**Kick-off: ISO-K63 equal tee**

Our vacuum customers keep asking for a rigid stainless tee to branch a pumping line to a gauge, a second pump or a leak detector. All three ports are the same size, with the branch at 90 degrees. It is a mid-priced catalogue item. Plan on 600 a year in lots of 50.

**Ports.** ISO 1609, size ISO-K63, at all three:
- flange 95 mm across and 12 mm thick
- centering-ring recess 70 H11, 4.5 mm deep
- claw groove in the back, 80 to 90 mm across and 2 mm deep
- half-round rim groove for a 3 mm retaining wire, 92 mm at the root, centred 5 mm behind the sealing face

Users close a port with four claws or with a bolt ring. The bolt ring is 130 mm across and 12 mm thick, and its back sits 13 mm behind the sealing face. All three ports must take a bolt ring at once, with room to slide one back and fit its wire.

**Targets**
- Run no longer than 190 mm face to face; branch face no more than 95 mm from the run's axis
- Mass 1.6 kg at most, as it often hangs from the line
- At least 100 l/s of air along the run in molecular flow at 20 °C
- Working pressure down to 1e-8 mbar; helium leak below 5e-9 mbar l/s
- Full atmosphere outside, with a factor of 3 against collapse
- -20 to 150 °C, including baking with heating tape
- Port faces within 1 mm of nominal position; branch square within 1 degree

It carries air, inert gas and water vapour, not corrosive exhaust. Nothing in the pumped space may shed, outgas or trap gas.

**Shop.** We machine and weld stainless steel. We have no equipment for forming a branch out of a tube's wall, and our lathe cannot cut grooves in a face.

---

## What the air does to it

The ports are fixed by the standard. What is open is the body, its length, and how the flanges join it.

The loads are small. With vacuum inside, air pushes on each closed port over roughly the O-ring's circle, about 80 mm across: 0.1 N/mm² × π/4 × 80² = 500 N. The wall also carries 1 bar from outside. Leaks, trapped gas and weld distortion are the harder problems.

## How short the tee can be

A short tee conducts better and weighs less, but neighbouring bolt rings set a limit. A ring has a radius of 65 mm. With a reach R from the crossing of the axes to each face, the edge of one ring lies R - 65 behind the next port's face. A seated ring reaches 13 mm back.

- At R = 75 that edge is 10 mm back, so two seated rings overlap by 3 mm.
- At R = 78 they just touch when one is slid back.
- At R = 82.5 the edge is 17.5 mm back, which leaves 17.5 - 13 = 4.5 mm.

To expose the wire groove, a 12 mm ring must slide until its back is at least 6.5 + 12 = 18.5 mm behind the face. That is past the 17.5 mm line, so some clearance is needed there. I take 82.5 mm for all three ports, which makes the run 165 mm.

## Bore and wall

The long-tube rule gives 12.1 × 6.2³ / 16.5 = 175 l/s for a 62 mm bore. The entrance passes about 11.6 × 30.2 = 350 l/s. In series they give 117 l/s, but that reads high for so short a tube: Clausing's factor of 0.30 gives 0.30 × 350 = 105 l/s. That leaves out the branch's opening, which a Monte Carlo calculation must add before release. A 55 mm bore would give about 76 l/s and miss the target.

The stock tube I choose is 65 mm outside with a 1.5 mm wall, and its bore is 62 mm. A plain tube of this section collapses at about 2E/(1 - ν²) × (t/D)³ = 424,000 × (1.5/63.5)³ = 5.6 N/mm², or 56 bar. The opening for the branch lowers that, so the finished junction needs a test.

A 3 mm wall would nearly double the tubes' 0.45 kg. With three flanges of 0.31 kg the tee would reach about 1.8 kg, over the limit.

## Making the branch

| Option | Result |
| --- | --- |
| Collar pulled from the run's wall | Smooth and needs only a butt weld, but the shop has no equipment for it |
| Hydroformed body | Dies do not pay at 600 a year |
| Machined from a block | The 130 × 95 × 165 mm envelope weighs about 16 kg in steel, for a 1.4 kg product |
| **Notched run, mitred branch, welded** | One tube stock, two milled cuts, one seam |

Two equal cylinders crossing at 90 degrees meet in two flat planes at 45 degrees to the axes. The run therefore gets a right-angled V notch, and the branch gets the matching point. With the tube tilted 45 degrees on the mill, one flank of the V lies square to the cutter's axis and the other along it, so both are cut in one clamping. The tip has a 4 mm radius on both pieces, so the seam turns gradually on each flank.

The walls meet over their full thickness: 1.5 mm on the flanks and 1.5 × √2 = 2.1 mm in the crotches. The root is fused from the vacuum side first. The outside pass then melts into it, so no pocket is left.

Filler in the two crotches is dressed to a 5 mm radius. It comes flush with the flanks 6 mm from the run's axis.

Even if the branch carried nothing, the uncut back half of the run would take the 500 N end load at about 500/150 + 500 × 20 × 20/14,300 = 17 N/mm². The yield strength of 304 is about 205 N/mm².

## Joining a flange without trapping gas

| Option | Result |
| --- | --- |
| Fillet weld outside, at the flange's back | Easy to reach, but the gap round the tube opens into the vacuum and releases gas slowly |
| Welds inside and outside | Seals a pocket that no leak test can reach |
| **Weld inside only, on a lip** | The gap stays open to the air, and helium can reach any leak |

The tube enters a 65.2 mm socket, 6 mm deep, and stops on a 1.5 mm lip. The lip is as thick as the tube's wall, so the two melt alike. Its 62 mm bore is flush with the tube's.

The socket cannot square the flange: 0.2 mm of play over 6 mm allows about 2 degrees. The tube's end, standing on the lip, has to do that. So all three ends are faced in one clamping after the saddle weld has pulled the tubes about. The tubes are sawn 1 mm long at these ends to allow it.

## Cutting the ISO profile

The flange is turned from hollow bar. The sealing face and recess come last, in one chucking, so they are true to each other. Turning also leaves a circular lay, and no tool mark crosses the O-ring. The claw groove is milled, as the lathe cannot groove a face.

The 0.5 mm chamfers leave a flat sealing face from 71 to 94 mm across. Between the claw groove's outer corner and the wire groove there are √(2.5² + 5²) - 1.5 = 4.1 mm of metal.

## Pieces and processes

| Piece | Count | Material | Process | What it asks of the shape |
| --- | --- | --- | --- | --- |
| Run tube | 1 | stainless 304 | sawn, notch milled, ends faced after welding | right-angled notch with a round root |
| Branch tube | 1 | stainless 304 | sawn, mitre milled, end faced after welding | the same planes and tip radius as the notch |
| Flange | 3 | stainless 304 | turned from hollow bar, claw groove milled | face and recess reached from one side |
| Weld filler | 2 fillets | stainless 308L, close to 304L | bought as ER308L rod, 1.6 mm; TIG welded and dressed | crotches open to the torch and the polisher |

304 suits the air, inert gas and water vapour in the brief. 316L would add cost for corrosive exhaust, which is excluded. The steel stays bare: polished outside, finely turned on the sealing faces, and passivated.

Centering rings, O-rings, claws and bolt rings are sold apart.

## Order of assembly

1. Degrease the pieces. Set the branch in the notch in a squaring fixture, tack it and purge with argon.
2. Fuse the root through the ports, then weld outside with filler.
3. Dress and polish the seam while no flange is in the way.
4. Face the three tube ends in one clamping, deburr them and degrease the body.
5. Push on each flange until its lip stops, and tack it.
6. Weld lip to tube from inside, with a chill plate on the sealing face.
7. Remove heat tint, passivate and wash.
8. Gauge the recesses, leak-test, cap and bag.

## Check against the brief

| Target | Verdict |
| --- | --- |
| Run up to 190 mm | Met: 165 mm |
| Branch face up to 95 mm from the axis | Met: 82.5 mm |
| Mass up to 1.6 kg | Met: 1.4 kg |
| 100 l/s along the run | Not shown yet: 105 l/s for a plain tube, with the branch's opening still to be worked out |
| ISO-K63 port sizes | Met as drawn; recesses to be gauged after welding |
| Three bolt rings at once | Met: 4.5 mm clear with one slid back |
| Claws at every port | To be tested, with the claws set 45 degrees off the tee's plane |
| 1e-8 mbar; leak below 5e-9 mbar l/s | To be tested |
| Factor of 3 against collapse | To be tested at the junction; a plain tube has 56 |
| -20 to 150 °C | To be tested by leak tests at -20 °C and after baking at 150 °C, with FKM seals |
| Faces within 1 mm, branch within 1 degree | To be tested; the drawing will ask for 0.5 mm and 0.5 degrees |
| Nothing that sheds, outgasses or traps gas | No closed pocket by design, and bare steel inside; outgassing to be tested |
| Mid-priced | Not costed; material, machining and welding to be priced for lots of 50 before release |

Three weak spots remain:

- The flanges are finished before they are welded, so heat can pull a recess out of size. The chill plate and the gauge guard against that; if weld trials still give recesses outside H11, they must be finished after welding.
- The 82.5 mm reach will not replace a tee of 88 mm reach in rigid pipework.
- The socket fits 65 mm tube, so a change to 63.5 mm tube needs a new socket size, and with the same wall it would cut the plain tube's 105 l/s to about 98 l/s, under the target. The supply of 65 mm tube is to be confirmed first.

design.py (build123d, millimetres) builds the pieces and their assembly, and ends with product, the parts list, where each made piece names the folder of its shop programs. Its other words: bodies: what moves as one, the first standing still; joins: how the copies of a body hold; order: each copy with the way it comes from, and how far; yearly: how many are made in a year; spec: the ratings, loads, sizes and flows of such a product.

FILE: design.py
"""ISO-K63 equal tee: a notched run tube, a mitred branch tube welded into it, and three weld flanges."""
from build123d import *


REACH = 82.5  # from where the axes cross to each sealing face; all three ports have room for a bolt ring at once

# Run and branch: one drawn tube, used at its stock size
TUBE_D = 65
WALL = 1.5
BORE_D = TUBE_D - 2 * WALL
SADDLE_TIP_R = 4  # where the seam turns on each flank
BLEND_R = 5  # the saddle weld is dressed to this radius in both crotches
BLEND_END = 6  # from the run's axis to where the dressed weld comes flush with the flanks

# Flange: ISO 1609, ISO-K63
FLANGE_D = 95
FLANGE_T = 12
RECESS_D = 70  # H11, takes the ISO63 centering ring
RECESS_DEPTH = 4.5
CLAW_INNER_D = 80  # groove for four ISO-K single or double claws, set 45 degrees off the tee's plane
CLAW_OUTER_D = 90
CLAW_DEPTH = 2
RING_GROOVE_R = 1.5  # takes the 3 mm wire that retains an ISO-F63 bolt ring
RING_GROOVE_Z = 5
CHAMFER = 0.5
EDGE_BREAK = 0.2
SOCKET_D = TUBE_D + 0.2  # slips over the tube
LIP_T = 1.5  # stops the tube and is fused to it

SOCKET_Z = RECESS_DEPTH + LIP_T
TUBE_REACH = REACH - SOCKET_Z
RUN_LENGTH = 2 * TUBE_REACH

MATERIAL = "stainless steel 304"


def make_flange():
    """The sealing face lies on z = 0, and the tube enters from above."""
    with BuildPart() as flange:
        with BuildSketch():
            Circle(FLANGE_D / 2)
            Circle(BORE_D / 2, mode=Mode.SUBTRACT)
        extrude(amount=FLANGE_T)
        # Centering ring recess
        with BuildSketch():
            Circle(RECESS_D / 2)
        extrude(amount=RECESS_DEPTH, mode=Mode.SUBTRACT)
        # Tube socket
        with BuildSketch(Plane.XY.offset(SOCKET_Z)):
            Circle(SOCKET_D / 2)
        extrude(amount=FLANGE_T - SOCKET_Z, mode=Mode.SUBTRACT)
        front, recess_floor, _, back = flange.edges().filter_by(GeomType.CIRCLE).group_by(Axis.Z)
        chamfer([*front, *back], CHAMFER)
        chamfer(recess_floor.sort_by(SortBy.RADIUS)[0], EDGE_BREAK)
        # Claw groove
        with BuildSketch(Plane.XY.offset(FLANGE_T)):
            Circle(CLAW_OUTER_D / 2)
            Circle(CLAW_INNER_D / 2, mode=Mode.SUBTRACT)
        extrude(amount=-CLAW_DEPTH, mode=Mode.SUBTRACT)
        chamfer(flange.edges(Select.LAST).group_by(Axis.Z)[-1], EDGE_BREAK)
        # Retaining ring groove
        with Locations((0, 0, RING_GROOVE_Z)):
            Torus(FLANGE_D / 2, RING_GROOVE_R, mode=Mode.SUBTRACT)
    return flange.part


def saddle():
    """The right-angled, round-tipped V, open toward +x, along which the branch meets the run."""
    with BuildPart() as wedge:
        with BuildSketch(Plane.XZ) as vee:
            Polygon((0, 0), (REACH, -REACH), (REACH, REACH), align=None)
            fillet(vee.vertices().sort_by(Axis.X)[0], SADDLE_TIP_R)
        extrude(amount=TUBE_D, both=True)
    return wedge.part


def make_run_tube():
    """A tube along z, notched for the branch; the origin is where the axes cross."""
    with BuildPart() as run:
        with BuildSketch():
            Circle(TUBE_D / 2)
            Circle(BORE_D / 2, mode=Mode.SUBTRACT)
        extrude(amount=TUBE_REACH, both=True)
        add(saddle(), mode=Mode.SUBTRACT)
    return run.part


def make_branch_tube():
    """A tube along +x, mitred to the run's notch; the origin is where the axes cross."""
    with BuildPart() as branch:
        with BuildSketch(Plane.YZ):
            Circle(TUBE_D / 2)
            Circle(BORE_D / 2, mode=Mode.SUBTRACT)
        extrude(amount=TUBE_REACH)
        add(saddle(), mode=Mode.INTERSECT)
    return branch.part


def make_weld_filler():
    """The filler that the saddle weld leaves in one crotch, as dressed; the origin is where the axes cross."""
    with BuildPart() as filler:
        Cylinder(TUBE_D / 2, RUN_LENGTH, rotation=(0, 0, 180))
        with BuildSketch(Plane.YZ.rotated((-90, 0, 0))):
            Circle(TUBE_D / 2)
        extrude(amount=TUBE_REACH)
        tubes = filler.part
        fillet(filler.edges().filter_by(GeomType.ELLIPSE), BLEND_R)
        split(bisect_by=Plane.YZ.offset(BLEND_END))
        split(bisect_by=Plane.XY)
        add(tubes, mode=Mode.SUBTRACT)
    return filler.part


if __name__ == "__main__":
    flange = make_flange()
    run_tube = make_run_tube()
    branch_tube = make_branch_tube()
    weld_filler = make_weld_filler()
    assembly = Compound(children=[
        Location((0, 0, REACH), (0, 0, 180)) * run_tube,  # Run tube-1
        Location((0, 0, REACH), (0, 0, 180)) * branch_tube,  # Branch tube-1
        Location((0, 0, REACH), (0, 0, 180)) * weld_filler,  # Weld filler-1
        Location((0, 0, REACH), (0, 180, 0)) * weld_filler,  # Weld filler-2
        Location((0, 0, 0)) * flange,  # Flange-1
        Location((0, 0, 2 * REACH), (180, 0, 0)) * flange,  # Flange-2
        Location((-REACH, 0, REACH), (0, 90, 0)) * flange,  # Flange-3
    ])

COPIES = ["Run tube-1", "Branch tube-1", "Flange-1", "Flange-2", "Flange-3"]
FILLER = ["Weld filler-1", "Weld filler-2"]

product = {
    "name": "ISO-K63 stainless equal tee",
    "yearly": 600,
    "pieces": {
        "Run tube": {"folder": "run_tube", "material": MATERIAL, "finish": "polished stainless steel"},
        "Branch tube": {"folder": "branch_tube", "material": MATERIAL, "finish": "polished stainless steel"},
        "Flange": {"folder": "flange", "material": MATERIAL, "finish": "polished stainless steel"},
        # Bought as plain rod: it takes its shape when the saddle is welded and dressed
        "Weld filler": {"bought": "TIG filler rod ER308L 1.6 mm", "material": "stainless steel 304L",
                        "finish": "polished stainless steel"},
    },
    "bodies": {"tee": COPIES + FILLER},
    "joins": [
        # TIG in a squaring fixture: the root is fused from the vacuum side, and the outside pass melts into it
        ["Branch tube-1", "Run tube-1", "weld"],
        *[[filler, tube, "weld"] for filler in FILLER for tube in ("Run tube-1", "Branch tube-1")],
        # TIG seal welds on the vacuum side only, so that the sockets trap no gas
        ["Flange-1", "Run tube-1", "weld"],
        ["Flange-2", "Run tube-1", "weld"],
        ["Flange-3", "Branch tube-1", "weld"],
    ],
    "order": [
        {"put": ["Run tube-1"]},
        {"put": ["Branch tube-1"], "from": [-1, 0, 0], "travel": 40},
        {"put": FILLER, "from": [-1, 0, 0], "travel": 80},
        # Before the flanges go on, the weld is dressed and the three tube ends are faced in one clamping
        {"put": ["Flange-1"], "from": [0, 0, -1], "travel": 20},
        {"put": ["Flange-2"], "from": [0, 0, 1], "travel": 20},
        {"put": ["Flange-3"], "from": [-1, 0, 0], "travel": 20},
    ],
    "spec": {
        "size": [REACH + FLANGE_D / 2, FLANGE_D, 2 * REACH],
        "grams": 1400,
        "mates": [
            ["Flange-1", "ISO-K63 flange", [0, 0, 0], [0, 0, -1]],
            ["Flange-2", "ISO-K63 flange", [0, 0, 2 * REACH], [0, 0, 1]],
            ["Flange-3", "ISO-K63 flange", [-REACH, 0, REACH], [-1, 0, 0]],
        ],
        "vacuum": COPIES,
        # Ratings with FKM centering rings, which are sold apart like the claws
        "mbar": 1e-8,
        "bake_c": 150,
        "range_c": [-20, 150],
        # Any pumped gas, either way between any two ports, with the atmosphere outside
        "flows": [
            {"of": "air", "bar": -1, "in": [0, 0, REACH + TUBE_REACH], "out": [0, 0, SOCKET_Z], "bore": 60},
            {"of": "air", "bar": -1, "in": [-TUBE_REACH, 0, REACH], "out": [0, 0, SOCKET_Z], "bore": 60},
        ],
        "loads": [{"in": "Run tube-1", "bar": -1}, {"in": "Branch tube-1", "bar": -1}],
    },
}
